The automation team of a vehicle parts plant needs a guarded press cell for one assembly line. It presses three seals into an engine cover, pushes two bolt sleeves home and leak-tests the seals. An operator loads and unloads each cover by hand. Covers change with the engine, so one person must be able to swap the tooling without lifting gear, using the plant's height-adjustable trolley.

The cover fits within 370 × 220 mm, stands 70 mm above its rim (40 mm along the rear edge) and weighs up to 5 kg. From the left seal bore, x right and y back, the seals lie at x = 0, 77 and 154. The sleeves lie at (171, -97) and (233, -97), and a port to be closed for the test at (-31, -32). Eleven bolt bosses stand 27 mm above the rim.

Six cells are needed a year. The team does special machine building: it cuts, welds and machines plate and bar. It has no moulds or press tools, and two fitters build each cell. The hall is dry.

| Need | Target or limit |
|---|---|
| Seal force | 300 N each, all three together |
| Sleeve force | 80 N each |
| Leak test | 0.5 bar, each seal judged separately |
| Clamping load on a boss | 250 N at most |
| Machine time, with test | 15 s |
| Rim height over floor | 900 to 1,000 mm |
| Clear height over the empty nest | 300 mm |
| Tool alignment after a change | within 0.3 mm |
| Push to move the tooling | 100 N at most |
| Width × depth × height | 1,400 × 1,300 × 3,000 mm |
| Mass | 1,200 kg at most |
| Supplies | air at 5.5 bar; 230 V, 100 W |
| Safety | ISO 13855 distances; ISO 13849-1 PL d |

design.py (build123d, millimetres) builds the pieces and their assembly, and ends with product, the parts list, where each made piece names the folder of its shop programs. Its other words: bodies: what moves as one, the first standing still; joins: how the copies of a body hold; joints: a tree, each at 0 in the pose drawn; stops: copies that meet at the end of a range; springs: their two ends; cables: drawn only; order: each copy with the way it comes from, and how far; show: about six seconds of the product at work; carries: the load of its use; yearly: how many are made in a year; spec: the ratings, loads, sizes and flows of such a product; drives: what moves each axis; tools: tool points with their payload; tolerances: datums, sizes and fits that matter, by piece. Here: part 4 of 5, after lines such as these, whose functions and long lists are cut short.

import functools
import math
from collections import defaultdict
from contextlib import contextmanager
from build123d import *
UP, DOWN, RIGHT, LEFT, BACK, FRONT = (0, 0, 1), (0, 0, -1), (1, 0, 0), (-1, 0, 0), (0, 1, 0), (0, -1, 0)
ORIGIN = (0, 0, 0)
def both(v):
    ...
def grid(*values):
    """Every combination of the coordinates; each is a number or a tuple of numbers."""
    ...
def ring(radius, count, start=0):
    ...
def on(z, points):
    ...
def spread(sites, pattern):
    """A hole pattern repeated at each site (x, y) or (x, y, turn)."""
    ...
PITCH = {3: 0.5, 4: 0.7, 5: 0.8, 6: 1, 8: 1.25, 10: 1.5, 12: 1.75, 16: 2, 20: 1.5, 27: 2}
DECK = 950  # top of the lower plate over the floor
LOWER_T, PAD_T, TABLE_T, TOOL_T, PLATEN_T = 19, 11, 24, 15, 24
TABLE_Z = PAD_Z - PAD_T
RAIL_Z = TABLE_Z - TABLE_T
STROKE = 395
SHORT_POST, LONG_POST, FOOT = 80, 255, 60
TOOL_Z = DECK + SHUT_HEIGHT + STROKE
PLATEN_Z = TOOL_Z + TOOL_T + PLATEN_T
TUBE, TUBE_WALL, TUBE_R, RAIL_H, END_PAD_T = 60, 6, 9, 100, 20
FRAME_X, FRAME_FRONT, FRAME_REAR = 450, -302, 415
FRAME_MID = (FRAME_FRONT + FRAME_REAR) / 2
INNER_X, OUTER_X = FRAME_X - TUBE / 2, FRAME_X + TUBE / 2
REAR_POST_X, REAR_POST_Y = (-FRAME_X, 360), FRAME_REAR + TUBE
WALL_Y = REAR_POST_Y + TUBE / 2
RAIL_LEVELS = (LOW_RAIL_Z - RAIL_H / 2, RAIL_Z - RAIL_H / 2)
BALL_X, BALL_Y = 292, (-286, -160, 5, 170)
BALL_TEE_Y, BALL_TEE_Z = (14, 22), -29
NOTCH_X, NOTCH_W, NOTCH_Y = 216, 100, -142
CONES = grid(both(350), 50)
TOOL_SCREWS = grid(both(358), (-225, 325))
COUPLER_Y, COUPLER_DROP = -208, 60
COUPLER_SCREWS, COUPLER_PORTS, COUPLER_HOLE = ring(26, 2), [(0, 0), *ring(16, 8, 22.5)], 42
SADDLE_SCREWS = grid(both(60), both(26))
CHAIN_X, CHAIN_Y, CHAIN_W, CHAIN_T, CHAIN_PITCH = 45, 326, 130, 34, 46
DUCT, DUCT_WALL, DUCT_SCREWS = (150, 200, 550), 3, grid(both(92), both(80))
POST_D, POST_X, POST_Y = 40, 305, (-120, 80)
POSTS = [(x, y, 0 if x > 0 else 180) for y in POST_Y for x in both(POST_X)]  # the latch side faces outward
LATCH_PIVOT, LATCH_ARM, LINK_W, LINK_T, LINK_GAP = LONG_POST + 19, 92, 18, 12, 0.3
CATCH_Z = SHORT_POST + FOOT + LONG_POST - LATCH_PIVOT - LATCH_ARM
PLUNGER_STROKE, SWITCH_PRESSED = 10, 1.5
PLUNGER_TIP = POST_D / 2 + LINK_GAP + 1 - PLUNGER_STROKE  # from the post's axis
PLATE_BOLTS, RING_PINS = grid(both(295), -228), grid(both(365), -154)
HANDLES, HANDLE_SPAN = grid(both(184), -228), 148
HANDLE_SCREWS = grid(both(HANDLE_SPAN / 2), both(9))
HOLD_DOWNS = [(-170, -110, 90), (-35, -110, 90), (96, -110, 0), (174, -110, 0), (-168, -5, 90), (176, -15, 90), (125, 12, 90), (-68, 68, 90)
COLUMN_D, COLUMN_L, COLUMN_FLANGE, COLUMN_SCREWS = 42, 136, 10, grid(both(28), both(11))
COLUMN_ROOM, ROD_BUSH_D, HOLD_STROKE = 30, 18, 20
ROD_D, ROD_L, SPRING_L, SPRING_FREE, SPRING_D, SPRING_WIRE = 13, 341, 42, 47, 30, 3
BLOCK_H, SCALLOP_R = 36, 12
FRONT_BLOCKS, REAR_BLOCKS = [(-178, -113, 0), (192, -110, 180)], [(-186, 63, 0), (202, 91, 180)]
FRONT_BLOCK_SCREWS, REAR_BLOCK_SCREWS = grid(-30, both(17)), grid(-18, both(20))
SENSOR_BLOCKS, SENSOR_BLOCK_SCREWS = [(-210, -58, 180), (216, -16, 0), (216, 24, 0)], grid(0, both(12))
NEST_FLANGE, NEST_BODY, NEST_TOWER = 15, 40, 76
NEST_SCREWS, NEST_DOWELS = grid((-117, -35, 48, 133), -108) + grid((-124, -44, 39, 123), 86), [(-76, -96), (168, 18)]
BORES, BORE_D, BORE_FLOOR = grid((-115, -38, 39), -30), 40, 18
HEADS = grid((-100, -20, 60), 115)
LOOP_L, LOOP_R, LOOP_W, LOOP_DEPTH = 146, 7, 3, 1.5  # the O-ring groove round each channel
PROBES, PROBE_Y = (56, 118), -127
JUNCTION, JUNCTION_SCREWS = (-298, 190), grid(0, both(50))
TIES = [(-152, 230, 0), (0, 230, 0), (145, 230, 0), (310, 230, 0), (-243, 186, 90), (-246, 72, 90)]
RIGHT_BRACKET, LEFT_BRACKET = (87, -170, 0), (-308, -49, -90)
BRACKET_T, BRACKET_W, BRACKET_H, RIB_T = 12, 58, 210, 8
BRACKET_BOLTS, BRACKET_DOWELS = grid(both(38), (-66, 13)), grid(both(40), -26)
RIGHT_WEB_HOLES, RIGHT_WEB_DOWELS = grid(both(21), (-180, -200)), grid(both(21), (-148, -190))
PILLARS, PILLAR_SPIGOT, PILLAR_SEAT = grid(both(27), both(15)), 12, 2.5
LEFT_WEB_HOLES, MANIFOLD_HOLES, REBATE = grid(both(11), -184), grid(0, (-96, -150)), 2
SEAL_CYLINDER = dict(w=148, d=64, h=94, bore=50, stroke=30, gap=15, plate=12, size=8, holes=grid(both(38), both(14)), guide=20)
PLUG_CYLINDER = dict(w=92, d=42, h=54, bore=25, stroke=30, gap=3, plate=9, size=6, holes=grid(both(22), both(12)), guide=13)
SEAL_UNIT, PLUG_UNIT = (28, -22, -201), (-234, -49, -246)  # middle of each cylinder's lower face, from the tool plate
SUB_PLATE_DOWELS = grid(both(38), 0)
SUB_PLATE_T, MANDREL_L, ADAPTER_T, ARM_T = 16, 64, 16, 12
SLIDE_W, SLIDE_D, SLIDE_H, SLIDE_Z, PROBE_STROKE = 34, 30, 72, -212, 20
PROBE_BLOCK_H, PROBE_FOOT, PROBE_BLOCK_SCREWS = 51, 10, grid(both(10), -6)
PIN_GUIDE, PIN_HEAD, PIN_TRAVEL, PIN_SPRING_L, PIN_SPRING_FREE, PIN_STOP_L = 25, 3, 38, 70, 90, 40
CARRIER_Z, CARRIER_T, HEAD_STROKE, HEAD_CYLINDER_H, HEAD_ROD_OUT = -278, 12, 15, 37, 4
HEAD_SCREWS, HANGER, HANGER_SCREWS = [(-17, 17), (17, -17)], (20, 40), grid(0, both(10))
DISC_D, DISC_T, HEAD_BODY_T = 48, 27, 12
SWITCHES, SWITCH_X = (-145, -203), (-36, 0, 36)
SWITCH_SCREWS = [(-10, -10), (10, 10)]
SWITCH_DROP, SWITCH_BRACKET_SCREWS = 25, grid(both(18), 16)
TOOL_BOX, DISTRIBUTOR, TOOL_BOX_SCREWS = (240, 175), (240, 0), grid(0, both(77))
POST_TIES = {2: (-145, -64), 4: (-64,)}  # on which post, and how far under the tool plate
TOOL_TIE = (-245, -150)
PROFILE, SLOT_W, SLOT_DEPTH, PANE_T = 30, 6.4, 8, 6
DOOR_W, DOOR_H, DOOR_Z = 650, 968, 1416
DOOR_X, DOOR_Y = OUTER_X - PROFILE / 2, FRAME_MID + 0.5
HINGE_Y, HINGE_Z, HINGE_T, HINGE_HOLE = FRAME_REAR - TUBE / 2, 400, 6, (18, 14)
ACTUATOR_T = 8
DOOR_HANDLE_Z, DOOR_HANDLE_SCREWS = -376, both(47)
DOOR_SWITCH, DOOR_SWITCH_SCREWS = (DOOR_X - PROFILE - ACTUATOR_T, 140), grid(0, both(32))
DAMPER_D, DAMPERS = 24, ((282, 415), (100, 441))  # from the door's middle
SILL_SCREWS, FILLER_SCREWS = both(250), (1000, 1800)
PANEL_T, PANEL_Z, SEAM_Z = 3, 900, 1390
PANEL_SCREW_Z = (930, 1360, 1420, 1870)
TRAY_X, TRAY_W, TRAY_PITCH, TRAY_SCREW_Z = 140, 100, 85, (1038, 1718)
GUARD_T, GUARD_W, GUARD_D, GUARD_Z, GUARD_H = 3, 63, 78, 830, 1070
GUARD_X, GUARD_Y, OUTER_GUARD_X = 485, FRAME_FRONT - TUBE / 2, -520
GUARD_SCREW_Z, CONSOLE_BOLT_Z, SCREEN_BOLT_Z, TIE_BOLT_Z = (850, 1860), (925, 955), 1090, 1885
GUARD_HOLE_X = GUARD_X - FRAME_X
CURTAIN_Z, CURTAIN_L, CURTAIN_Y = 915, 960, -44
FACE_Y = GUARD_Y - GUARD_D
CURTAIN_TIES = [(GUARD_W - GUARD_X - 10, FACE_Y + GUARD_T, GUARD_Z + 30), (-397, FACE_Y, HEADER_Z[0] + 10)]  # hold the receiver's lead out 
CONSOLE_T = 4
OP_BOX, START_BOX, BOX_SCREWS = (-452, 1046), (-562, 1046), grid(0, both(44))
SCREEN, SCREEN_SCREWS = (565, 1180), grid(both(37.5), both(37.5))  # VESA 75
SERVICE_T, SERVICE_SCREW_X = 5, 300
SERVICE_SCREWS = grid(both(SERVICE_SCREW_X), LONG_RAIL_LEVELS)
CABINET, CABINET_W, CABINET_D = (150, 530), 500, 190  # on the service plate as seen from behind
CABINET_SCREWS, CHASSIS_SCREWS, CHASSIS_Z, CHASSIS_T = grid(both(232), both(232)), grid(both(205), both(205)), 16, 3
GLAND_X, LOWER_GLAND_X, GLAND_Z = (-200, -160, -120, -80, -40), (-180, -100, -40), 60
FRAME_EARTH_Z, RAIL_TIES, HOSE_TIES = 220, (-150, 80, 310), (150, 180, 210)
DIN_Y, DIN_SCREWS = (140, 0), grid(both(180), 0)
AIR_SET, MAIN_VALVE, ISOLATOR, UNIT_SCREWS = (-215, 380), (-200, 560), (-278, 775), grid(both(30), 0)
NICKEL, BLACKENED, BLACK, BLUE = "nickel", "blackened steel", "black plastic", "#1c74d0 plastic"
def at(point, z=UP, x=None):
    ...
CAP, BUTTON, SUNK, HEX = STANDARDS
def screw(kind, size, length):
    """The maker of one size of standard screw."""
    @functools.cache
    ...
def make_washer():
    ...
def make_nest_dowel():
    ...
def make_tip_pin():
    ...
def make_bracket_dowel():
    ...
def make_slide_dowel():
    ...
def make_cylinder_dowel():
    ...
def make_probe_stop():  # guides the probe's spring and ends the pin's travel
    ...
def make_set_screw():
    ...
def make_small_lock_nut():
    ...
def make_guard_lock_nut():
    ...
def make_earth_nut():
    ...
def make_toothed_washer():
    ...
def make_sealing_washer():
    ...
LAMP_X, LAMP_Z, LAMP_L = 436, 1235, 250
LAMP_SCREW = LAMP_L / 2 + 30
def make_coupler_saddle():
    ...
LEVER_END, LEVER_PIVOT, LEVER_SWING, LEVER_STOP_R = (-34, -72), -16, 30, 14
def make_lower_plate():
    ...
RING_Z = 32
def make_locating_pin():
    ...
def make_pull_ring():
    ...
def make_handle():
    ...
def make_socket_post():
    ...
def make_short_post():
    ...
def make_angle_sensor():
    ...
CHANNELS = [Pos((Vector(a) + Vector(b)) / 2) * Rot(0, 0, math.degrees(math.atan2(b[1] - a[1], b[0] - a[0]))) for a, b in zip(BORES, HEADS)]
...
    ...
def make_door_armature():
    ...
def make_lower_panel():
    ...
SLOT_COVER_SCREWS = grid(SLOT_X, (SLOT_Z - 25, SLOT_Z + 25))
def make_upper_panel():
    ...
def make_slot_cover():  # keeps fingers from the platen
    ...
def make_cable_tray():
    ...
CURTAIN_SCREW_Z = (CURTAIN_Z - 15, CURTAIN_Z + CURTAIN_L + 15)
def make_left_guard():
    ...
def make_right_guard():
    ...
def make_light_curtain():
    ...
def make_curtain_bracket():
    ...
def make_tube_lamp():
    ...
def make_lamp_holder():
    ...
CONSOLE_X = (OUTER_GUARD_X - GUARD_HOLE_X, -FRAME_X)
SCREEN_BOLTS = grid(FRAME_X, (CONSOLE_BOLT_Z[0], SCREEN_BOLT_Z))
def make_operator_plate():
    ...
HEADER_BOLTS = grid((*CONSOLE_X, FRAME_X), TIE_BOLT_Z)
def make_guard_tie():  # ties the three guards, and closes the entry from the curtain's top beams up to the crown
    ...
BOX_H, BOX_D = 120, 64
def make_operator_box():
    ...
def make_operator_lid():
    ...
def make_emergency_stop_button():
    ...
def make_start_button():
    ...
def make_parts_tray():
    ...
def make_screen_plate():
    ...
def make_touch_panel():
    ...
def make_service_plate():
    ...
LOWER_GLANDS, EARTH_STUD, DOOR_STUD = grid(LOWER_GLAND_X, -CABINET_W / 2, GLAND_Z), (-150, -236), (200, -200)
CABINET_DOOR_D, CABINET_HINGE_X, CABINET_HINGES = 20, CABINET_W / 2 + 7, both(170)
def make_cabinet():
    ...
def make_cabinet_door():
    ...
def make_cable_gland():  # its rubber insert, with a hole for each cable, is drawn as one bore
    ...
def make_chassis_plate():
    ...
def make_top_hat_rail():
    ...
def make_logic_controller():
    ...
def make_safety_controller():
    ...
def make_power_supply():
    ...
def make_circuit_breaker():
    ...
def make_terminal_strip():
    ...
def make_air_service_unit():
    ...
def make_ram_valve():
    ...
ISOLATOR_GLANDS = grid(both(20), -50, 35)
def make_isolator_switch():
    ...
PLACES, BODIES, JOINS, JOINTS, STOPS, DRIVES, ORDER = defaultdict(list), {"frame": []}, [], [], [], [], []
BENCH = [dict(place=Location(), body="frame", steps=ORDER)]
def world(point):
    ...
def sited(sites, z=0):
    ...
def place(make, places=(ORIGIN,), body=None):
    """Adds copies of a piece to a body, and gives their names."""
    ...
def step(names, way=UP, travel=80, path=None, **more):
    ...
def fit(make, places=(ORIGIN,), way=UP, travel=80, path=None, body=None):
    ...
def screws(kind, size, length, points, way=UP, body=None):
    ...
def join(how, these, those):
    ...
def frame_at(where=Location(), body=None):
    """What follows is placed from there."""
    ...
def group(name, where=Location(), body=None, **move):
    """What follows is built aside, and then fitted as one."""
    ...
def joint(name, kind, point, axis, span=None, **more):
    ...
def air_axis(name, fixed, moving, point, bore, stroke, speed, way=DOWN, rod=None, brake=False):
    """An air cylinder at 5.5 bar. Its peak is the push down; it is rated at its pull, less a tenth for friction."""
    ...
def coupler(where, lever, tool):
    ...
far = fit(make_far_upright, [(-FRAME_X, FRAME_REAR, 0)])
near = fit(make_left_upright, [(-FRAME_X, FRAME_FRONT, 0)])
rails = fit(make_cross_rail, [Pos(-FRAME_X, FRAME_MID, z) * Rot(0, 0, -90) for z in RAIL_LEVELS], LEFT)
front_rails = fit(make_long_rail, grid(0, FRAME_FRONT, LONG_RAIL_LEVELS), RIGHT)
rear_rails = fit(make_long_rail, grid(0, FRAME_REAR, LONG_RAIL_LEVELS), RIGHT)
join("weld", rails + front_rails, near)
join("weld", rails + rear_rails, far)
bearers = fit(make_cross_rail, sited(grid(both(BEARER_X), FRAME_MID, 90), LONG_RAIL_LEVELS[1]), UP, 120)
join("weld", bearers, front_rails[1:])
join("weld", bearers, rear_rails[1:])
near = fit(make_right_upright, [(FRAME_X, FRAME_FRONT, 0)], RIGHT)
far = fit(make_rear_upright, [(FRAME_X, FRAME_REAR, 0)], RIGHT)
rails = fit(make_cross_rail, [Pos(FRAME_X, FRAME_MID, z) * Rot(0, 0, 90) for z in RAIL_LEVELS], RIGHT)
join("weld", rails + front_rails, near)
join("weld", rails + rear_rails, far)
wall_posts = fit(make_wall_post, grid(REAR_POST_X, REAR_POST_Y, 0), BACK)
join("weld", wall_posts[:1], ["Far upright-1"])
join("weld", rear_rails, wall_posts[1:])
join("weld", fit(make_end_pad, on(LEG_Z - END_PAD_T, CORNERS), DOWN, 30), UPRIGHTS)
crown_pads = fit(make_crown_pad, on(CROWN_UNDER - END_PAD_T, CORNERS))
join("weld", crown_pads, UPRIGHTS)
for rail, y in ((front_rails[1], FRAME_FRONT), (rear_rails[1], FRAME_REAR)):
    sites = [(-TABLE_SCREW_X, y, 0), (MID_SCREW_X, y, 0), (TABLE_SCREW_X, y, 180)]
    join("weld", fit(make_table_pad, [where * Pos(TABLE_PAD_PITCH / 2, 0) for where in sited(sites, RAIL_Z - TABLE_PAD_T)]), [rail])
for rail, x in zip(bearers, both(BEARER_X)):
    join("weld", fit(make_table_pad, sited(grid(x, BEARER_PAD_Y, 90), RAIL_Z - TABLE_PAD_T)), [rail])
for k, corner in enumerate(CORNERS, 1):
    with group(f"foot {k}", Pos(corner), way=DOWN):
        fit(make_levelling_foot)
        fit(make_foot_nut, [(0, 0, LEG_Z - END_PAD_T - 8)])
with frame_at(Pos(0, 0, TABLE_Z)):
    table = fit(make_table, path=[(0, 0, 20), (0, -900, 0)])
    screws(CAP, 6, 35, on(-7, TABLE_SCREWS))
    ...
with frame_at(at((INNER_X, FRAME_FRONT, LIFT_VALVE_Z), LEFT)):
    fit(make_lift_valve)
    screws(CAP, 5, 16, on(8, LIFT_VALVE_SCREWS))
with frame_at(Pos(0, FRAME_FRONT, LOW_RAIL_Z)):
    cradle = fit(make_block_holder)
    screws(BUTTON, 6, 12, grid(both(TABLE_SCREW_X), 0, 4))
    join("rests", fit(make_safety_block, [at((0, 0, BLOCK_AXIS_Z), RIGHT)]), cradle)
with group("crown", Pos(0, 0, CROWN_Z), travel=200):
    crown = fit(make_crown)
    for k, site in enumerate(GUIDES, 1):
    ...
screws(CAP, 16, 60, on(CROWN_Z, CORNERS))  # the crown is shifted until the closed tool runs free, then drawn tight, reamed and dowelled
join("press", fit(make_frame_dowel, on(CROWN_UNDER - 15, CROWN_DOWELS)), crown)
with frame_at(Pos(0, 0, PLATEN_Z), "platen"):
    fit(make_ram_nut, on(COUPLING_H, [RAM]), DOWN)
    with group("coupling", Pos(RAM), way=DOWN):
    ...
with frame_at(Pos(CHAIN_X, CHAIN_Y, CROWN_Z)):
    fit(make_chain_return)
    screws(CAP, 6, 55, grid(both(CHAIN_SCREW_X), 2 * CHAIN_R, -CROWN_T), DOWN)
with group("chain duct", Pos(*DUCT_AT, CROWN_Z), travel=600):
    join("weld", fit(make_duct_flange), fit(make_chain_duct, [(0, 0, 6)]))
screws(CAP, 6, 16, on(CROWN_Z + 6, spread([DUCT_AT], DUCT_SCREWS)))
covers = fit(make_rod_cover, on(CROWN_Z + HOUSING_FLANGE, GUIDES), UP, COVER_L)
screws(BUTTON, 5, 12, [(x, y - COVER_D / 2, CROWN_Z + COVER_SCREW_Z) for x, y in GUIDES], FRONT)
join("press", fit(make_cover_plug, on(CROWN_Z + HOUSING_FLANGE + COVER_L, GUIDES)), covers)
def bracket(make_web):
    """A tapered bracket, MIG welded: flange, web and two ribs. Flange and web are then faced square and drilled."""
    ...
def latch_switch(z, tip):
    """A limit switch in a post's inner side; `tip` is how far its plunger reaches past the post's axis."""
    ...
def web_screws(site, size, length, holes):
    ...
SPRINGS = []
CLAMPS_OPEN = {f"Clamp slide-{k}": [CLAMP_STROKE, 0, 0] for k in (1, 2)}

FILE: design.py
with group("upper tool", Pos(0, 0, TOOL_Z), "tool release", path=[(0, 0, -100), (0, -800, 0)], aside=CLAMPS_OPEN):
    tool_plate = fit(make_tool_plate)
    fit(make_cone_stud, on(TOOL_T, CONES))
    screws(CAP, 8, 20, on(0, CONES), DOWN)
    for k, site in enumerate(HOLD_DOWNS, 1):
        name = f"hold-down {k}"
        with group(f"{name} column", *sited([site]), way=DOWN, travel=400):
            column = fit(make_hold_down_column)
            bushes = fit(make_hold_down_bush, [(0, 0, -COLUMN_ROOM)]) + fit(make_hold_down_bush, [at((0, 0, -COLUMN_L), DOWN)], DOWN)
            join("press", bushes, column)
            rod = fit(make_hold_down_rod, [(0, 0, 2 - COLUMN_ROOM)], DOWN, 140, body=name)
            washer = fit(make_rod_washer, [(0, 0, 2 - COLUMN_ROOM)], body=name)
            head = screws(CAP, 6, 12, [(0, 0, 4 - COLUMN_ROOM)], body=name)
            spring = fit(make_hold_down_spring, [(0, 0, -COLUMN_L - SPRING_L)], DOWN, 260)
            join("clamp", fit(make_rod_collar, [(0, 0, -COLUMN_L - SPRING_L - 12)], DOWN, 220, body=name), rod)
            joint(name, "slide", (0, 0, -COLUMN_L), UP, (0, HOLD_STROKE))
            STOPS += [{"joint": name, "at": 0, "between": washer + bushes[:1]}, {"joint": name, "at": HOLD_STROKE, "between": head + tool_plate}]
            SPRINGS.append({"copy": spring[0], "from": ["tool release", world((0, 0, -COLUMN_L))], "to": [name, world((0, 0, -COLUMN_L - SPRING_L))]})
        screws(CAP, 6, 20, on(-COLUMN_FLANGE, spread([site], COLUMN_SCREWS)), DOWN)

    for name, site, make_web in (("left", LEFT_BRACKET, make_left_web), ("right", RIGHT_BRACKET, make_right_web)):
        with group(f"{name} bracket", *sited([site]), way=DOWN):
            bracket(make_web)
            if make_web is make_right_web:
                join("press", fit(make_cylinder_dowel, [at((x, -7, z), BACK) for x, z in RIGHT_WEB_DOWELS], BACK), ["Right web-1"])
        screws(HEX, 8, 25, on(-BRACKET_T, spread([site], BRACKET_BOLTS)), DOWN)
        join("press", fit(make_bracket_dowel, on(-9, spread([site], BRACKET_DOWELS))), tool_plate)

    fit(make_seal_pillar, on(0, spread([SEAL_UNIT[:2]], PILLARS)), DOWN)
    air_axis("seal slide", make_seal_cylinder, make_seal_slide, SEAL_UNIT, SEAL_CYLINDER["bore"], SEAL_CYLINDER["stroke"], 50)
    screws(CAP, 8, 130, on(TOOL_T - 8, spread([SEAL_UNIT[:2]], PILLARS)))
    with frame_at(Pos(0, 0, SEAL_UNIT[2] - SEAL_CYLINDER["gap"] - SEAL_CYLINDER["plate"]), "seal slide"):
        sub_plate = fit(make_sub_plate, way=DOWN)
        join("press", fit(make_slide_dowel, on(-9, spread([SEAL_UNIT[:2]], SUB_PLATE_DOWELS)), DOWN), sub_plate)
        screws(CAP, 8, 16, on(9 - SUB_PLATE_T, spread([SEAL_UNIT[:2]], SEAL_CYLINDER["holes"])), DOWN)
        fit(make_seal_mandrel, on(-SUB_PLATE_T, BORES), DOWN)
        fit(make_mandrel_nose, on(-SUB_PLATE_T - MANDREL_L, BORES), DOWN)
        screws(CAP, 5, 16, on(-SUB_PLATE_T - MANDREL_L - 12, BORES), DOWN)
        TOOL_POINT = world((*BORES[1], -SUB_PLATE_T - MANDREL_L - 22))

    with frame_at(Pos(PLUG_UNIT)):
        with group("plug unit", path=[(REBATE + 0.5, 0, 0), (0, 0, -200)]):
            fit(make_plug_adapter, [(0, 0, PLUG_CYLINDER["h"])])
            air_axis("port plug", make_plug_cylinder, make_plug_slide, ORIGIN, PLUG_CYLINDER["bore"], PLUG_CYLINDER["stroke"], 80)
            screws(CAP, 6, 16, on(PLUG_CYLINDER["h"] + ADAPTER_T - 9, PLUG_CYLINDER["holes"]))
            with frame_at(Pos(0, 0, -PLUG_CYLINDER["gap"] - PLUG_CYLINDER["plate"]), "port plug"):
                fit(make_plug_arm, way=DOWN)
                screws(CAP, 6, 12, on(7 - ARM_T, PLUG_CYLINDER["holes"]), DOWN)
                join("press", fit(make_port_plug, on(-ARM_T, [PLUG_AT]), DOWN), fit(make_plug_tip, on(-ARM_T - 43, [PLUG_AT]), DOWN))
    web_screws(LEFT_BRACKET, 6, 25, LEFT_WEB_HOLES)
    with frame_at(sited([LEFT_BRACKET])[0] * Plane.XZ.location):
        fit(make_test_manifold, way=DOWN)
        screws(CAP, 5, 16, on(-8, MANIFOLD_HOLES), DOWN)

    for k, x in enumerate(PROBES, 1):
        with group(f"probe unit {k}", Pos(x, RIGHT_BRACKET[1] + SLIDE_D / 2, SLIDE_Z), path=[(0, 5.5, 0), (0, 0, -120)]):
            air_axis(f"probe {k}", make_probe_cylinder, make_probe_slide, ORIGIN, PROBE_CYLINDER["bore"], PROBE_STROKE, 80)
            fit(make_probe_flag, [at((0, SLIDE_D / 2 + 3, 0), FRONT)], BACK)
            screws(BUTTON, 4, 10, grid(0, SLIDE_D / 2 + 3, FLAG_SCREWS), BACK)
            with frame_at(Pos(0, 0, PROBE_PLATE), f"probe {k}"):
                fit(make_probe_block, way=DOWN)
                screws(CAP, 4, 25, on(32 - PROBE_BLOCK_H, PROBE_BLOCK_SCREWS), DOWN)
                fit(make_angle_sensor, [at((0, PROBE_FACE, PROBE_SENSOR_Z), FRONT)], FRONT)
                with frame_at(Pos(0, PROBE_REACH, -PROBE_BLOCK_H)):
                    name = f"probe pin {k}"
                    holder = fit(make_probe_holder, way=DOWN)
                    pin = fit(make_probe_pin, [(0, 0, PIN_SEAT)], UP, 150, body=name)
                    spring = fit(make_probe_spring, [(0, 0, PIN_SPRING_Z[0])], UP, 150)
                    cap = fit(make_probe_cap)
                    stop = fit(make_probe_stop, [(0, 0, PIN_STOP_Z)])
                    join("press", stop, cap)
                    joint(name, "slide", ORIGIN, UP, (0, PIN_TRAVEL))
                    STOPS += [{"joint": name, "at": 0, "between": pin + holder}, {"joint": name, "at": PIN_TRAVEL, "between": pin + stop}]
                    SPRINGS.append({"copy": spring[0], "from": [f"probe {k}", world((0, 0, PIN_SPRING_Z[1]))], "to": [name, world((0, 0, PIN_SPRING_Z[0]))]})
    web_screws(RIGHT_BRACKET, 5, 20, RIGHT_WEB_HOLES)

    with group("disc heads", Pos(HEADS[1]), way=DOWN):
        fit(make_head_hanger)
        with frame_at(Pos(0, 0, CARRIER_Z)):
            fit(make_head_carrier, way=DOWN)
            screws(SUNK, 8, 25, on(-CARRIER_T, HANGER_SCREWS), DOWN)
            stub = fit(make_setting_stub, [at((-8, CARRIER_FRONT, STUB_Z), BACK)], FRONT)
            join("clamp", fit(make_setting_collar, [at((-8, CARRIER_FRONT, STUB_Z), FRONT, LEFT)], FRONT), stub)
            for k, site in enumerate(CARRIER_HEADS, 1):
                with group(f"disc head {k}", Pos(*site, -CARRIER_T - HEAD_CYLINDER_H), way=DOWN):
                    air_axis(f"head {k}", make_head_cylinder, make_head_piston, ORIGIN, 32, HEAD_STROKE, 30, rod=15)
                    with frame_at(Pos(0, 0, -HEAD_ROD_OUT), f"head {k}"):
                        fit(make_head_body, way=DOWN)
                        fit(make_air_fitting, [at((0, HEAD_FLAT, -HEAD_BODY_T / 2), BACK)], BACK)
                        fit(make_head_o_ring, [(0, 0, O_RING_Z)], DOWN)
                        fit(make_head_disc, [(0, 0, -HEAD_BODY_T)], DOWN)
                        fit(make_vented_screw, [at((0, 0, -HEAD_BODY_T - 16), DOWN)], DOWN)
            screws(CAP, 5, 20, on(0, spread(CARRIER_HEADS, HEAD_SCREWS)))
    screws(SUNK, 8, 25, on(TOOL_T, spread([HEADS[1]], HANGER_SCREWS)))

    with group("pressure switches", Pos(SWITCHES), way=DOWN):
        fit(make_switch_bracket, [Rot(0, 0, 90)])
        for x in SWITCH_X:
            with frame_at(at((x, 0, -SWITCH_DROP), FRONT)):
                step(place(make_pressure_switch) + place(make_switch_display))
                screws(CAP, 3, 8, on(-2, SWITCH_SCREWS), DOWN)
    screws(BUTTON, 5, 12, on(-2, spread([SWITCHES], SWITCH_BRACKET_SCREWS)), DOWN)
    fit(make_tool_junction_box, on(0, [TOOL_BOX]), DOWN)
    fit(make_air_distributor, on(0, [DISTRIBUTOR]), DOWN)
    screws(CAP, 5, 16, on(-8, spread([TOOL_BOX, DISTRIBUTOR], TOOL_BOX_SCREWS)), DOWN)
    join("glue", fit(make_tie_mount, [at((*TOOL_TIE, 0), DOWN)], DOWN), tool_plate)

    for k, site in enumerate(POSTS, 1):
        latch, plunger = f"latch {k}", f"plunger {k}"
        with group(f"post {k}", *sited([site]), way=DOWN):
            post = fit(make_long_post)
            foot = fit(make_pin_foot if site[1] == POST_Y[0] else make_post_foot, [(0, 0, -LONG_POST)], DOWN)
            fit(make_set_screw, [at((-FOOT_GROOVE / 2 - 12, 0, FOOT_SCREW_Z - LONG_POST), LEFT)], LEFT, 30)
            if site[1] == POST_Y[0]:
                join("press", fit(make_tip_pin, [(0, 0, -LONG_POST - FOOT - 8)], DOWN), foot)
            latch_switch(LATCH_ARM - LATCH_PIVOT, PLUNGER_TIP)
            if k in POST_TIES:
                ties = place(make_post_tie, grid(0, 0, POST_TIES[k]))
                BENCH[-1]["steps"].append({"put": ties, "in_place": "tied"})
                join("tie", ties, post)
            with frame_at(at((POST_D / 2 + LINK_GAP, 0, -LATCH_PIVOT), RIGHT)):
                fit(make_latch_link, body=latch)
                fit(make_pivot_screw, [(0, 0, PIVOT_SEAT - POST_D / 2 - LINK_GAP)])
                joint(latch, "hinge", ORIGIN, UP, after={plunger: PLUNGER_STROKE}, holds_by=[f"Plunger pin-{k}", post[0]])
                with frame_at(Pos(0, LATCH_ARM, LINK_T), latch):
                    pair = step(place(make_plunger_body) + place(make_plunger_pin, body=plunger))
                    joint(plunger, "slide", ORIGIN, UP, (0, PLUNGER_STROKE), holds_by=pair)
                    STOPS += [{"joint": plunger, "at": end, "between": pair} for end in (0, PLUNGER_STROKE)]
    screws(SUNK, 10, 30, on(TOOL_T, POSTS))
STOPS.append({"joint": "platen", "at": STROKE, "between": ["Post foot-1", "Short post-1"]})

with frame_at(Pos(0, 0, PLATEN_Z), "platen"):
    for k, (x, y) in enumerate(TOOL_SCREWS, 1):
        name = f"tool screw {k}"
        fit(make_washer, [(x, y, 0)], path=[(0, 0, 10), (x / 2, 0, 0)], body=name)
        fit(screw(CAP, 12, 40), [(x, y, 2.5)], path=[(0, 0, 50), (x / 2, 0, 0)], body=name)
        freed[name] = 10 * 360
        joint(name, "screw", (x, y, 0), UP, (0, freed[name]), on="tool release", pitch=PITCH[12], comes_out=True)  # once free it hangs in the platen
    # The clamps pick up the upper tool and carry it, and the screws secure it for a run. It is freed only while it stands on its posts;
    # the ram then lifts the platen from it, and its rod lock holds the gap. Here the tool sinks from the platen
    joint("tool release", "slide", (*CONES[0], -PLATEN_T), DOWN, (0, STROKE), after=freed, comes_out=True, holds_by=["Clamp slide-1", "Cone stud-1"])
    STOPS += [{"joint": "tool release", "at": 0, "between": tool_plate + ["Platen-1"]}, {"joint": "tool release", "at": STROKE, "between": ["Post foot-1", "Short post-1"]}]
    with group("upper coupler", Pos(NOTCH_X, COUPLER_Y), path=[(0, 0, 2), (0, -200, 0)]):
        fit(make_coupler_saddle)
        coupler(Pos(0, 0, -COUPLER_DROP), "upper lever", "tool release")
        screws(BUTTON, 4, 10, on(2 - COUPLER_DROP, COUPLER_SCREWS))
    screws(BUTTON, 5, 12, on(2, spread([(NOTCH_X, COUPLER_Y)], SADDLE_SCREWS)))

# Lower tool, built on the bench and slid in over the ball transfers.
with group("lower tool", Pos(0, 0, DECK), "tool change", way=FRONT, travel=700):
    lower_plate = fit(make_lower_plate)
    fit(make_socket_post, sited(POSTS[:2]))
    fit(make_short_post, sited(POSTS[2:]))
    screws(SUNK, 10, 30, on(-LOWER_T, POSTS), DOWN)
    for where in sited(POSTS):
        with frame_at(where):
            latch_switch(CATCH_Z, PLUNGER_TIP + SWITCH_PRESSED)
    join("press", fit(make_nest_dowel, on(-12, NEST_DOWELS)), lower_plate)
    with group("nest"):
        nest = fit(make_nest)
        fit(make_channel_o_ring, [Pos(0, 0, LOOP_DEPTH / 2) * where for where in CHANNELS], DOWN)
        join("glue", fit(make_bore_gasket, on(BORE_FLOOR, BORES)), nest)
    screws(CAP, 8, 20, on(NEST_FLANGE - 9, NEST_SCREWS))
    for make, where in zip((make_front_block, make_right_block, make_left_block, make_rear_block), sited(FRONT_BLOCKS + REAR_BLOCKS)):
        fit(make, [where])
    screws(CAP, 8, 40, on(BLOCK_H - 9, spread(FRONT_BLOCKS, FRONT_BLOCK_SCREWS) + spread(REAR_BLOCKS, REAR_BLOCK_SCREWS)))
    for k, where in enumerate(sited(SENSOR_BLOCKS), 1):
        with group(f"part sensor {k}", where):
            fit(make_sensor_block)
            fit(make_part_sensor, [at((8, 0, SENSOR_Z), RIGHT)], RIGHT)
    screws(CAP, 5, 40, on(SENSOR_BLOCK_H, spread(SENSOR_BLOCKS, SENSOR_BLOCK_SCREWS)))
    fit(make_junction_block, on(0, [JUNCTION]))
    screws(CAP, 5, 16, on(8, spread([JUNCTION], JUNCTION_SCREWS)))
    fit(make_handle, on(0, HANDLES))
    screws(SUNK, 5, 12, on(4, spread(HANDLES, HANDLE_SCREWS)))
    join("glue", fit(make_tie_mount, sited(TIES)) + fit(make_data_plate, [(-3, -183, 0)]), lower_plate)
with frame_at(Pos(0, 0, DECK)):
    released = {"lower lever": LEVER_SWING}
    for k, (pin_site, bolt_site) in enumerate(zip(RING_PINS, PLATE_BOLTS), 1):
        pin, bolt = f"locating pin {k}", f"plate bolt {k}"
        with frame_at(Pos(pin_site)):
            stem = fit(make_locating_pin, body=pin)
            pull = place(make_pull_ring, [Pos(0, 0, RING_Z) * Rot(50, 0, 0) * Pos(0, -12.5, 0)], pin)
            ORDER.append({"put": pull, "in_place": "opened"})
            join("linked", pull, stem)
            joint(pin, "slide", ORIGIN, UP, (0, 45), on="tool change", comes_out=True)
            STOPS.append({"joint": pin, "at": 0, "between": stem + lower_plate})
            released[pin] = 21
        with frame_at(Pos(bolt_site)):
            fit(make_washer, body=bolt)
            screws(HEX, 12, 50, [(0, 0, 2.5)], body=bolt)
            released[bolt] = 80 * 360
            joint(bolt, "screw", ORIGIN, UP, (0, released[bolt]), pitch=PITCH[12], comes_out=True)
    joint("tool change", "slide", (0, 0, -LOWER_T), FRONT, (0, 600), after=released, comes_out=True)
    STOPS.append({"joint": "tool change", "at": 0, "between": ["Lower plate-1", "Rear stop-1"]})

# Rear wall.
fit(make_filler_stile, [(REAR_POST_X[1] + (TUBE + PROFILE) / 2, REAR_POST_Y - 10, 0)], BACK)
screws(BUTTON, 6, 35, grid(REAR_POST_X[1] + TUBE / 2 + PROFILE - SLOT_DEPTH, REAR_POST_Y - 10, FILLER_SCREWS), RIGHT)
with group("rear wall", Pos(0, WALL_Y), way=BACK):
    fit(make_cable_tray, [(TRAY_X, 0, 0)])
    for make in (make_lower_panel, make_upper_panel):
        fit(make, [at((0, PANEL_T, 0), FRONT)], BACK)
    screws(BUTTON, 4, 12, grid(TRAY_X + 25, -3, TRAY_SCREW_Z), FRONT)
    fit(make_small_lock_nut, [at(q, BACK) for q in grid(TRAY_X + 25, PANEL_T, TRAY_SCREW_Z)], BACK)
    fit(make_slot_cover, [at((0, 2 * PANEL_T, 0), FRONT)], BACK)
    screws(CAP, 3, 8, [(x, 2 * PANEL_T, z) for x, z in SLOT_COVER_SCREWS], BACK)
screws(BUTTON, 6, 12, grid(REAR_POST_X, WALL_Y + PANEL_T, PANEL_SCREW_Z), BACK)

# Cabinet and air set, on the back of the frame.
SERVICE = at((0, FRAME_REAR + TUBE / 2 + SERVICE_T, 0), BACK, LEFT)
MODULES = {make_logic_controller: (-70, DIN_Y[0]), make_safety_controller: (82, DIN_Y[0]), make_circuit_breaker: (-150, DIN_Y[1]), make_power_supply: (-80, DIN_Y[1]), make_terminal_strip: (60, DIN_Y[1])}
with frame_at(SERVICE):
    fit(make_service_plate, [(0, 0, -SERVICE_T)])
    screws(BUTTON, 6, 12, on(0, SERVICE_SCREWS))
    for make, site in ((make_air_service_unit, AIR_SET), (make_ram_valve, MAIN_VALVE), (make_isolator_switch, ISOLATOR)):
        fit(make, on(0, [site]))
        screws(CAP, 5, 16, on(8, spread([site], UNIT_SCREWS)))
    fit(make_cable_gland, [Pos(ISOLATOR) * at(q, FRONT) for q in ISOLATOR_GLANDS], FRONT, 30)
    with frame_at(Pos(CABINET)):
        cabinet = fit(make_cabinet)
        fit(make_sealing_washer, on(2, CABINET_SCREWS))
        screws(BUTTON, 5, 10, on(3, CABINET_SCREWS))
        fit(make_toothed_washer, on(2, [EARTH_STUD]))
        fit(make_earth_nut, on(3, [EARTH_STUD]))
        fit(make_cable_gland, [at(p, BACK) for p in grid(GLAND_X, CABINET_W / 2, GLAND_Z)], BACK, 30)
        fit(make_cable_gland, [at(p, FRONT) for p in LOWER_GLANDS], FRONT, 30)
        with group("chassis", Pos(0, 0, CHASSIS_Z + CHASSIS_T), travel=220):
            fit(make_chassis_plate, [(0, 0, -CHASSIS_T)])
            top_hats = fit(make_top_hat_rail, grid(0, DIN_Y, 0))
            screws(BUTTON, 4, 10, on(1, spread(grid(0, DIN_Y), DIN_SCREWS)))
            fit(make_small_lock_nut, [at(q, DOWN) for q in on(-CHASSIS_T, spread(grid(0, DIN_Y), DIN_SCREWS))], DOWN)
            for make, site in MODULES.items():
                join("snap", fit(make, on(0, [site])), [top_hats[DIN_Y.index(site[1])]])
        screws(BUTTON, 6, 12, on(CHASSIS_Z + CHASSIS_T, CHASSIS_SCREWS))
        cabinet = cabinet + fit(make_cabinet_door, [(0, 0, CABINET_D)], path=[(0, 22, 0), (0, 0, 100)], body="cabinet door")
        joint("cabinet door", "hinge", (CABINET_HINGE_X, 0, CABINET_D + CABINET_DOOR_D), BACK, (0, 180), lifts_off=True)
        STOPS += [{"joint": "cabinet door", "at": end, "between": cabinet} for end in (0, 180)]
with frame_at(at((REAR_POST_X[0], WALL_Y, FRAME_EARTH_Z), BACK)):
    fit(make_toothed_washer)
    screws(BUTTON, 6, 12, [(0, 0, 1)])

# Lamp and side doors.
with frame_at(Pos(LAMP_X, FRAME_FRONT + TUBE / 2, LAMP_Z)):
    step(place(make_tube_lamp) + place(make_lamp_holder, [Location(), Rot(0, 180, 0)]), RIGHT)
    screws(BUTTON, 5, 12, grid(0, 4, both(LAMP_SCREW)), BACK)
for name, side in (("right door", 1), ("left door", -1)):
    fit(make_door_sill, [at((side * DOOR_X, FRAME_MID, RAIL_Z + PROFILE / 2), BACK, UP)], (side, 0, 0))
    screws(BUTTON, 6, 35, [(side * DOOR_X, FRAME_MID + y, RAIL_Z + PROFILE - SLOT_DEPTH) for y in SILL_SCREWS])
    with frame_at(Pos(side * DOOR_X, DOOR_Y, DOOR_Z) * Rot(0, 90 - 90 * side, 0)):
        with group(name, body=name, way=RIGHT):
            fit(make_door_rail, [at((0, 0, (PROFILE - DOOR_H) / 2), BACK, DOWN)])
            fit(make_hinge_stile, [(0, STILE_Y, 0)])
            with frame_at(Pos(0, -STILE_Y) * Rot(90 - 90 * side, 0, 0)):
                fit(make_front_stile, way=(0, 0, side))
                with frame_at(at((PROFILE / 2, 0, DOOR_HANDLE_Z), RIGHT)):
                    fit(make_door_handle)
                    screws(CAP, 5, 25, grid(0, DOOR_HANDLE_SCREWS, 6))
            screws(BUTTON, 6, 35, grid(0, both(STILE_Y), SLOT_DEPTH - DOOR_H / 2), DOWN)
            pane = fit(make_door_pane, [at((0, 0, side * (PANE_GRIP - SLOT_DEPTH)), RIGHT)], UP, DOOR_H)
            join("glue", fit(make_pane_damper, [at((-PANE_T / 2, y, side * z), LEFT) for y, z in DAMPERS], LEFT), pane)
            fit(make_door_rail, [at((0, 0, (DOOR_H - PROFILE) / 2), BACK, UP)])
            screws(BUTTON, 6, 35, grid(0, both(STILE_Y), DOOR_H / 2 - SLOT_DEPTH))
            with frame_at(at((-PROFILE / 2, DOOR_SWITCH[1] - DOOR_Y, side * (DOOR_H - PROFILE) / 2), LEFT, UP)):
                catch = fit(make_door_armature) + [f"Door switch-{1 + (side > 0)}"]
                STOPS.append({"joint": name, "at": 0, "between": catch})
                screws(SUNK, 5, 25, on(ACTUATOR_T, DOOR_SWITCH_SCREWS))
        with frame_at(Pos(PROFILE / 2 + HINGE_T, HINGE_Y - DOOR_Y)):
            for z in both(HINGE_Z):
                leaves = step(place(make_fixed_leaf, [(0, 0, z)]) + place(make_door_leaf, [(0, 0, z)], name), RIGHT)
                screws(SUNK, 5, 12, grid(0, HINGE_HOLE[0], (z - HINGE_HOLE[1], z + HINGE_HOLE[1])), RIGHT)
                screws(SUNK, 5, 25, grid(0, -HINGE_HOLE[0], (z - HINGE_HOLE[1], z + HINGE_HOLE[1])), RIGHT, name)
            joint(name, "hinge", ORIGIN, UP, (0, 180), holds_by=catch)  # the switch's permanent magnet holds it shut, and its coil locks it
            STOPS.append({"joint": name, "at": 180, "between": leaves})

# Entry guards, light curtain and the operator's controls.
for make, side in ((make_left_guard, -1), (make_right_guard, 1)):
    with frame_at(Pos(side * GUARD_X, GUARD_Y)):
        fit(make, [Plane.XZ.location], FRONT)
        screws(BUTTON, 6, 12, grid(-side * GUARD_HOLE_X, -GUARD_T, GUARD_SCREW_Z), FRONT)
        with frame_at(Pos(-side * GUARD_T, CURTAIN_Y) * Rot(0, 0, 90 - 90 * side)):
            step(place(make_light_curtain, [(0, 0, CURTAIN_Z)]) + place(make_curtain_bracket, grid(0, 0, CURTAIN_SCREW_Z)), LEFT)
            screws(BUTTON, 5, 16, grid(GUARD_T, 0, CURTAIN_SCREW_Z), RIGHT)

with frame_at(at((0, FACE_Y, 0), FRONT)):
    with group("operator boxes"):
        fit(make_operator_plate)
        with frame_at(Pos(*OP_BOX, CONSOLE_T)):
            stop_box = step(place(make_operator_box) + place(make_operator_lid) + place(make_emergency_stop_button, [(0, -10, BOX_D + 2)]))
        start_box = fit(make_start_button, on(CONSOLE_T, [START_BOX]))
        screws(SUNK, 4, 12, on(0, spread([OP_BOX, START_BOX], BOX_SCREWS)), DOWN)
    with group("touch panel"):
        fit(make_screen_plate)
        fit(make_touch_panel, on(CONSOLE_T, [SCREEN]))
        screws(BUTTON, 4, 12, on(0, spread([SCREEN], SCREEN_SCREWS)), DOWN)
    fit(make_guard_tie, sited([(0, TIE_BOLT_Z, 90)]))
    fit(make_right_guard, [(OUTER_GUARD_X, 0, -GUARD_D)], LEFT, 120)
    for (x, z), bolts, opening in zip(HEADER_BOLTS, [*[grid(x, CONSOLE_BOLT_Z) for x in CONSOLE_X], SCREEN_BOLTS], (-1, 1, -1)):
        fit(make_guard_lock_nut, [at(q, DOWN) for q in on(-GUARD_T, [*bolts, (x, z)])], path=[(0, 0, -1), (60 * opening, 0, 0)])  # held in place, as the curtain stands close behind
        screws(BUTTON, 5, 16, on(CONSOLE_T, bolts) + [(x, z, GUARD_T)])

# Tie mounts for the cables along the frame and the ram's hoses
for host, way, points in (("Cross rail-2", LEFT, grid(-OUTER_X, RAIL_TIES, RAIL_LEVELS[1])), ("Cross rail-6", RIGHT, grid(OUTER_X, RAIL_TIES, RAIL_LEVELS[1])),
                          ("Cross rail-1", RIGHT, grid(-INNER_X, RAIL_TIES, RAIL_LEVELS[0])),
                          ("Cross rail-6", LEFT, grid(INNER_X, RAIL_TIES[:2], RAIL_LEVELS[1])), ("Lower panel-1", BACK, grid(HOSE_TIES, WALL_Y + PANEL_T, (1000, 1350))),
                          ("Upper panel-1", BACK, grid(HOSE_TIES, WALL_Y + PANEL_T, 1700)), ("Chain duct-1", RIGHT, grid(CHAIN_X + DUCT[0] / 2, 440, (2250, 2400))),
                          ("Left guard-1", BACK, CURTAIN_TIES[:1]), ("Guard tie-1", BACK, CURTAIN_TIES[1:])):
    join("glue", fit(make_tie_mount, [at(q, way, BACK if "rail" in host else UP) for q in points], way, 30), [host])

# What the operator has put down.
tray = fit(make_parts_tray, [(-478, FACE_Y - 38, OP_BOX[1] + BOX_H / 2)])
JOINS += [[tray[0], box, "rests"] for box in (stop_box[0], start_box[0])]
join("rests", fit(make_impact_socket, [(-87, -162, DECK)], body="tool change") + fit(make_wrench, [at((78, -186, DECK + 10), RIGHT)], body="tool change"), lower_plate)

# ---------------------------------------------------------------- cables and air lines
CABLES = []
SHEATHS = dict(black="black rubber", grey="#7b7f84 plastic", white="white plastic", red="#b5261e plastic", blue=BLUE, navy="#1b2f78 plastic",
               brown="#6b3f22 plastic", green="#6fae2c plastic", yellow="#d9b43a plastic", teal="#17566b plastic")


def cable(d, colour, *route):
    """A line that is swept round the corners of its route; a name among them is the body that carries what follows."""
    corners, bodies = [], []
    for item in route:
        if isinstance(item, str):
            body = item
        else:
            corners.append(Vector(item))
            bodies.append(body)
    legs = [b - a for a, b in zip(corners, corners[1:])]
    room = [leg.length / (2 if 0 < k < len(legs) - 1 else 1) for k, leg in enumerate(legs)]
    sweeps = [0, *[min(a, b, 12 * d) for a, b in zip(room, room[1:])], 0]
    through = []
    for k, leg in enumerate(legs):
        way = leg.normalized()
        ends = [(bodies[k], corners[k] + way * sweeps[k]), (bodies[k + 1], corners[k + 1] - way * sweeps[k + 1])]
        if leg.length - sweeps[k] - sweeps[k + 1] < 1:
            del ends[k < len(legs) - 1]
        through += [[name, [round(v, 2) for v in point], [round(v, 4) for v in way]] for name, point in ends]
    CABLES.append({"d": d, "finish": SHEATHS[colour], "through": through})


# Mains. Ring lugs and ferrules are left off
cable(9, "black", "frame", (335, 640, 5), (335, 545, 5), (335, 545, 590), (298, 485, 650), (298, 485, 730))  # supply cord, three cores
cable(9, "black", "frame", (258, 485, 730), (258, 485, 650), (259, 550, 631), (258, 549, 189), (30, 510, 166), (30, 510, 300))  # isolator to the cabinet
cable(2.5, "brown", "frame", (32, 511, 300), (32, 511, 340), (10, 550, 420), (10, 550, 495), (10, 524, 495))  # live to the breaker
cable(2.5, "blue", "frame", (28, 511, 300), (28, 511, 330), (-10, 550, 420), (-10, 550, 495), (-10, 524, 495))  # neutral to the breaker
cable(2.5, "green", "frame", (30, 508, 300), (30, 508, 310), (0, 466, 317), (0, 466, 297))  # earth to its stud
cable(2.5, "green", "frame", (0, 472, 294), (0, 575, 294), (-50, 575, 440), (-50, 575, 492), (-50, 552, 492))  # earth to the supply
cable(2.5, "green", "frame", (-3, 461, 294), (-130, 461, 294), (-250, 520, 300), (-350, 520, 340), (-350, 520, 410), "cabinet door", (-350, 600, 410), (-350, 600, 330), (-350, 644, 330))  # earth to the door, with a loop for its whole swing
cable(6.5, "green", "frame", (-3, 468, 294), (-27, 468, 294), (-23, 487, 355), (-55, 512, 353), (-50, 510, 220), (-120, 535, 220), (-450, 535, 220), (-450, 509, 220))  # earth to the frame, 10 sq mm
cable(2.5, "brown", "frame", (10, 524, 565), (10, 592, 565), (-60, 592, 568), (-60, 552, 568))  # live to the supply
cable(2.5, "blue", "frame", (-10, 524, 565), (-10, 580, 565), (-50, 580, 568), (-50, 552, 568))  # neutral to the supply

# 24 V in the cabinet.
cable(2.5, "red", "frame", (-90, 552, 492), (-90, 580, 492), (-155, 580, 509), (-155, 498, 509))  # supply to the terminals
cable(2.5, "navy", "frame", (-80, 552, 492), (-80, 594, 492), (-215, 594, 509), (-215, 498, 509))
cable(2.5, "red", "frame", (-155, 498, 551), (-155, 562, 551), (-133, 562, 627), (-133, 532, 627))  # terminals to the PLC
cable(2.5, "navy", "frame", (-215, 498, 551), (-215, 556, 551), (-143, 556, 627), (-143, 532, 627))
cable(2.5, "red", "frame", (-165, 498, 551), (-165, 596, 551), (-195, 596, 627), (-195, 567, 627))  # terminals to the safety controller
cable(2.5, "navy", "frame", (-225, 498, 551), (-225, 596, 551), (-205, 596, 627), (-205, 567, 627))
cable(4, "grey", "frame", (-225, 567, 627), (-225, 626, 627), (-13, 626, 627), (-13, 532, 627))  # safe output 4, both poles, to the PLC's valve group; status

# Cabinet to the valves, the guards and the operator.
cable(4.5, "grey", "frame", (-83, 532, 713), (-83, 583, 713), (-21, 592, 754), (7.6, 507.6, 706), (7.6, 507.6, 837), (108, 490, 825), (125, 470, 789), (125, 470, 576))  # ram valve
cable(4.5, "grey", "frame", (-235, 567, 713), (-235, 604, 713), (-184, 595, 749), (-107.6, 507.6, 740), (-107.6, 507.6, 831), (-77, 585, 821), (104, 574, 821), (128, 542, 540), (139, 486, 511), (139, 486, 462))  # safe outputs 1 and 2 to the dump valve's two coils
cable(4.5, "grey", "frame", (-245, 567, 713), (-245, 609, 713), (-219, 558, 779), (-107.6, 512.4, 752), (-107.6, 512.4, 819), (-177, 548, 861), (110, 582, 804), (145, 530, 538), (169, 486, 504), (169, 486, 462))  # its two spool switches, back to the safety controller
cable(4.5, "grey", "frame", (-255, 567, 713), (-255, 604, 713), (-226, 609, 738), (-112.4, 507.6, 733), (-112.4, 507.6, 840), (-49, 453, 894), (149, 525.6, 863), (149, 525.6, 1823), (141, 541, 1890), (137, 520, 2018), (178, 430, 2048), (155, 118, 2052), (0, 144, 2040), (0, 91, 2040))  # safe output 3 to the lock valve, and its switch back
cable(6, "grey", "frame", (-245, 567, 627), (-245, 610, 627), (-245, 605, 540), (-150, 590, 350), (-110, 510, 335), (-110, 510, 135), (-407.5, 380, 130), (-407.5, 350, 200), (-407.5, -240, 200), (-330, -240, 260), (-210, -240, 260), (-210, -287, 260))  # safety block's switch
cable(4.5, "grey", "frame", (-23, 532, 713), (-23, 574, 713), (-27, 569, 747), (7.6, 512.4, 738), (7.6, 512.4, 897), (146, 520.5, 884), (146, 520.5, 1821), (144, 528, 1879), (154, 532, 2175), (150, 136, 2186), (0, 130, 2185), (0, 45, 2185))  # ram position sensors
cable(4.5, "black", "frame", (-33, 532, 713), (-33, 569, 713), (-13, 562, 744), (12.4, 512.4, 743), (12.4, 512.4, 848), (406, 545, 836), (404, 546, 759), (406, 340, 760), (330, 340, 791), (330, 340, 1010), (345, 240, 1094), (372, 235, 1094), (372, 201, 1094))  # lower coupler
cable(4.5, "black", "frame", (-43, 532, 713), (-43, 570, 713), (-43, 570, 745), (-32.4, 507.6, 738), (-32.4, 507.6, 860), (60, 496, 862), (62, 496, 927), (58, 406, 923), (46, 288, 926), (-1, 280, 926), (-1, 280, 981))  # code reader
cable(4.5, "black", "frame", (-53, 532, 713), (-53, 572, 713), (-35, 578, 737), (-27.6, 507.6, 744), (-27.6, 507.6, 853), (523, 532, 810), (510, -223, 867), (498, -286, 804), (565, -432, 804), (565, -432, 1107))  # touch panel
cable(4.5, "black", "frame", (-63, 532, 713), (-63, 570, 713), (-63, 570, 753), (-32.4, 512.4, 744), (-32.4, 512.4, 848), (396, 552, 848), (396, 552, 750), (396, 300, 750), (407.5, 200, 846), (407.5, -263, 846), (413, -263, 960), (436, -256, 1030), (436, -256, 1094))  # lamp
cable(4.5, "black", "frame", (-195, 567, 713), (-195, 604, 713), (-60, 596, 782), (-27.6, 512.4, 727), (-27.6, 512.4, 850), (285, 557, 809), (483, 502, 747), (490, -209, 858), (489, -274, 782), (477, -374, 786), (447, -376, 792), (447, -376, 885))  # light curtain, sender
cable(4.5, "black", "frame", (-205, 567, 713), (-205, 609, 713), (-130, 548, 759), (-72.4, 507.6, 736), (-72.4, 507.6, 861), (-494, 523, 834), (-489, -212, 831), (-486, -288, 801), (-491, -356, 781), (-432, -398, 790), (-432, -398, 930), (-407, -393, 1140), (-408, -405, 1338), (-416, -394, 1557), (-397, -398, 1802), (-397, -398, 1890), (-420, -376, 1890), (-430, -376, 1890))  # light curtain, receiver; tied in front of the beams
cable(4.5, "black", "frame", (-215, 567, 713), (-215, 611, 713), (-92, 627, 739), (-67.6, 507.6, 709), (-67.6, 507.6, 860), (-530, 535, 914), (-493, -206, 825), (-489, -284, 775), (-465, -446, 779), (-465, -446, 986))  # emergency stop and start
cable(4.5, "black", "frame", (-480, -446, 986), (-480, -446, 940), (-562, -446, 940), (-562, -446, 986))
cable(4.5, "black", "frame", (-225, 567, 713), (-225, 586, 713), (-170, 603, 748), (-67.6, 512.4, 711), (-67.6, 512.4, 850), (-67.6, 610, 860), (-492.5, 540, 846), (-492.5, -210, 846), (-504, -301, 844), (-498, -372, 867), (-501, -399, 1117), (-506, -389, 1279), (-513, -386, 1608), (-490, -384, 1745), (-516, -357, 1912), (-411, -342, 1905), (-377, -346, 1900), (-388, -222, 1886), (-427, -105, 1891), (-427, 96, 1891))  # door switches, in series
cable(4.5, "black", "frame", (-427, 184, 1895), (-427, 215, 1895), (427, 215, 1895), (427, 184, 1895))
cable(4.5, "teal", "frame", (-73, 532, 713), (-73, 571, 713), (-73, 570, 745), (-72.4, 512.4, 743), (-72.4, 512.4, 870), (412, 552, 870), (412, 552, 745), (412, 350, 749), (325, 350, 781), (325, 351, 991), (270, 420, 983), (228, 466, 926), (184, 480, 945), (176, 486, 1100), (176, 486, 1820), (300, 420, 1890), (410, 340, 1885), (427, 230, 1885), (427, 184, 1885))  # their signal to the PLC

# Air to the ram.
cable(12, "blue", "frame", (290, 640, 6), (290, 565, 6), (290, 565, 380), (290, 516, 380))  # from the shop
cable(12, "blue", "frame", (140, 516, 380), (140, 570, 380), (200, 570, 490), (200, 470, 490), (200, 470, 536))  # service unit to the valve
cable(12, "blue", "frame", (230, 470, 602), (230, 470, 658), (210, 520.5, 865), (210, 520.5, 1820), (210, 538, 1887), (228, 534, 2059), (132.5, 440, 2150), (132.5, 440, 2633), (135, 176, 2634), (0, 170, 2633), (0, 80, 2633))  # down
cable(12, "black", "frame", (200, 470, 602), (200, 470, 698), (180, 520.5, 871), (180, 520.5, 1820), (175, 543, 1903), (182, 537, 2086), (167, 172, 2140), (0, 170, 2137), (0, 80, 2137))  # up
cable(6, "black", "frame", (170, 470, 602), (170, 470, 727), (152.5, 520.5, 858), (152.5, 520.5, 1820), (155, 534, 1924), (168, 523, 1989), (160, 180, 2002), (0, 170, 2004), (0, 106, 2004))  # to the lock valve

# Air to the ball transfers, taken off ahead of the dump valve
cable(6, "blue", "frame", (180, 516, 402), (180, 545, 402), (250, 590, 420), (400, 570, 430), (400, 400, 500), (400, -180, 677), (400, -276, 677))
cable(4, "blue", "frame", (400, -276, 703), (400, -200, 703), (292, 230, 770), (292, 230, 891), (292, 192, 891))
cable(4, "blue", "frame", (400, -276, 690), (400, -200, 690), (250, 230, 770), (-292, 230, 780), (-292, 230, 891), (-292, 192, 891))
for x in both(BALL_X):
    for front, rear in zip(BALL_Y, BALL_Y[1:]):
        cable(4, "blue", "frame", *grid(x, (front + BALL_TEE_Y[1], rear + BALL_TEE_Y[0]), TABLE_Z + BALL_TEE_Z))

# Up the tray and through the energy chain to the platen.
cable(10, "red", "frame", (160, 516, 380), (160, 617, 380), (118, 594, 793), (106, 480, 809), (103, 486, 940), (116, 488, 1149), (107, 484, 1326), (107, 486, 1789), (69, 466, 1869), (57, 459, 1969), "platen", (70, 466, 2460), (70, 329, 2461), (67, 321, 1798), (104, 215, 1826), (110, -115, 1800), (64, -115, 1800))  # air supply
cable(9, "black", "frame", (-13, 532, 713), (-13, 600, 713), (50, 600, 735), (50, 510, 738), (50, 510, 824), (109, 491, 850), (130, 489, 933), (131, 491, 1823), (21, 472, 1870), (25, 466, 1990), "platen", (25, 466, 2460), (25, 326, 2460), (25, 326, 1794), (-89, 200, 1795), (-90, -115, 1800), (-34, -115, 1800))  # 24 V, safe 24 V and fieldbus

# On the platen.
cable(6, "black", "platen", (57, -168, 1794), (57, -193, 1794), (210, -193, 1794), (210, -193, 1745))  # valve island to the coupler, out and back: seal slide
cable(6, "red", "platen", (57, -168, 1806), (57, -193, 1806), (222, -193, 1814), (222, -193, 1745))
cable(6, "black", "platen", (43, -168, 1794), (43, -203, 1794), (201, -202, 1794), (201, -202, 1745))  # port plug
cable(6, "red", "platen", (43, -168, 1806), (43, -203, 1806), (231, -202, 1814), (231, -202, 1745))
cable(6, "black", "platen", (29, -168, 1794), (29, -213, 1794), (201, -214, 1794), (201, -214, 1745))  # probes
cable(6, "red", "platen", (29, -168, 1806), (29, -213, 1806), (231, -214, 1814), (231, -214, 1745))
cable(6, "black", "platen", (15, -168, 1794), (15, -223, 1794), (210, -223, 1794), (210, -223, 1745))  # disc heads and test air
cable(6, "red", "platen", (15, -168, 1806), (15, -223, 1806), (222, -223, 1814), (222, -223, 1745))
cable(6, "yellow", "platen", (-13, -162, 1835), (-13, -208, 1835), (123, -210, 1830), (216, -208, 1837), (216, -208, 1745))  # signals
cable(5, "black", "platen", (-27, -162, 1835), (-27, -192, 1835), (-100, -223, 1852), (-332, -223, 1852), (-332, -223, 1816), (-306, -223, 1816))  # signal tower
cable(4, "black", "platen", (1, -168, 1794), (1, -195, 1794), (-200, -150, 1800), (-350, -20, 1865), (-350, 50, 1865), (-350, 50, 1841))  # tool clamp release
cable(4, "black", "platen", (-345, 50, 1836), (-250, 50, 1836), (-150, 60, 1783), (150, 60, 1810), (250, 50, 1836), (345, 50, 1836))

# Upper tool: the coupler's tubes run through a sleeve to the air distributor; they are drawn only to its mouth
for colour, (x, y), mouth in zip(("red", "black") * 4, spread([(NOTCH_X, COUPLER_Y)], COUPLER_PORTS[1:]), spread([(232, -205)], ring(8, 8, 22.5))):
    cable(6, colour, "tool release", (x, y, 1661), (x, y, 1640), (*mouth, 1612), (*mouth, 1597))
cable(23, "black", "tool release", (232, -205, 1604), (231, -198, 1542), (208, -68, 1546), (240, -55, 1696))  # sleeve
cable(6, "yellow", "tool release", (216, -208, 1661), (216, -208, 1649), (172, -152, 1613), (243, -113, 1577), (262, -28, 1590), (241, 90, 1649), (240, 120, 1661), (240, 120, 1696))  # signals to the sensor hub

# Upper tool: cylinders.
cable(6, "red", "tool release", (42, -74, 1601), (42, -100, 1601), (5, -88, 1644), (20, -75, 1700), (150, -70, 1680), (205, -50, 1665), (222, -18, 1664), (222, -18, 1696))  # seal slide
cable(6, "black", "tool release", (42, -74, 1563), (42, -105, 1563), (14, -78, 1624), (11, -70, 1689), (155, -67, 1665), (200, -34, 1658), (240, -18, 1652), (240, -18, 1696))
cable(3, "grey", "tool release", (72, -54, 1625), (72, -72, 1625), (130, -72, 1640), (208, -50, 1625), (220, 102, 1648), (222, 139, 1674), (222, 139, 1696))
cable(4, "red", "tool release", (-246, -84, 1534), (-246, -106, 1534), (-200, -76, 1557), (-197, -62, 1642), (-235, -60, 1680), (-201, -60, 1717), (130, -56, 1720), (202, -32, 1683), (203, -11, 1680), (222, 0, 1686), (222, 0, 1696))  # port plug
cable(4, "black", "tool release", (-246, -84, 1508), (-246, -112, 1508), (-268, -110, 1563), (-262, -110, 1619), (-235, -75, 1718), (-150, -66, 1720), (130, -62, 1720), (225, -35, 1640), (258, -18, 1641), (258, -18, 1696))
cable(3, "grey", "tool release", (-273, -70, 1530), (-273, -84, 1530), (-273, -88, 1498), (-228, -90, 1498), (-228, -92, 1545), (-270, -94, 1550), (-263, -95, 1641), (-245, -60, 1725), (-225, 139, 1715), (150, 139, 1675), (240, 139, 1664), (240, 139, 1696))
cable(4, "red", "tool release", (51, -163, 1610), (51, -163, 1660), (140, -154, 1669), (270, -136, 1679), (277, -6, 1671), (258, 0, 1676), (258, 0, 1696))  # probes
cable(4, "black", "tool release", (61, -163, 1610), (61, -163, 1652), (157, -158, 1664), (267, -140, 1669), (278, 11, 1664), (258, 18, 1668), (258, 18, 1696))
cable(4, "red", "tool release", (113, -163, 1610), (113, -163, 1645), (159, -160, 1655), (266, -140, 1660), (272, -10, 1650), (240, 0, 1651), (240, 0, 1696))
cable(4, "black", "tool release", (123, -163, 1610), (123, -163, 1638), (166, -150, 1648), (264, -140, 1650), (270, 5, 1642), (240, 18, 1644), (240, 18, 1696))
cable(3, "grey", "tool release", (56, -148, 1600), (56, -148, 1690), (169, -149, 1722), (278, -133, 1713), (278, 103, 1699), (280, 138, 1677), (258, 139, 1676), (258, 139, 1696))
cable(4, "grey", "probe 1", (56, -187, 1505), (56, -208, 1505), (57, -203, 1545), "tool release", (146, -216, 1612), (152, -180, 1678), (268, -138, 1697), (271, 117, 1683), (272, 144, 1668), (258, 157, 1673), (258, 157, 1696))
cable(3, "grey", "tool release", (118, -148, 1600), (118, -148, 1689), (167, -140, 1713), (267, -115, 1700), (276, 130, 1706), (287, 167, 1686), (258, 175, 1676), (258, 175, 1696))
cable(4, "grey", "probe 2", (118, -187, 1505), (118, -208, 1505), (114, -208, 1545), "tool release", (132, -205, 1626), (160, -187, 1682), (274, -140, 1700), (275, 130, 1725), (290, 193, 1672), (258, 193, 1672), (258, 193, 1696))
cable(4, "red", "tool release", (-100, 149.5, 1442), (-100, 168, 1442), (-102, 168, 1652), (200, 139, 1640), (222, 36, 1646), (222, 36, 1696))  # disc heads
cable(4, "black", "tool release", (-100, 149.5, 1421), (-100, 176, 1421), (-97, 176, 1642), (225, 150, 1630), (240, 36, 1630), (240, 36, 1696))
cable(3, "grey", "tool release", (-86, 137.5, 1432), (-86, 160, 1432), (-86, 175, 1690), (150, 175, 1676), (222, 175, 1676), (222, 175, 1696))
cable(4, "red", "tool release", (-20, 149.5, 1442), (-20, 168, 1442), (-20, 168, 1630), (250, 150, 1620), (258, 36, 1626), (258, 36, 1696))
cable(4, "black", "tool release", (-20, 149.5, 1421), (-20, 176, 1421), (-21, 176, 1660), (190, 130, 1660), (222, 54, 1666), (222, 54, 1696))
cable(3, "grey", "tool release", (-6, 137.5, 1432), (-6, 160, 1432), (-6, 193, 1690), (150, 193, 1676), (222, 193, 1676), (222, 193, 1696))
cable(4, "red", "tool release", (60, 149.5, 1442), (60, 168, 1442), (60, 168, 1610), (225, 120, 1645), (240, 54, 1658), (240, 54, 1696))
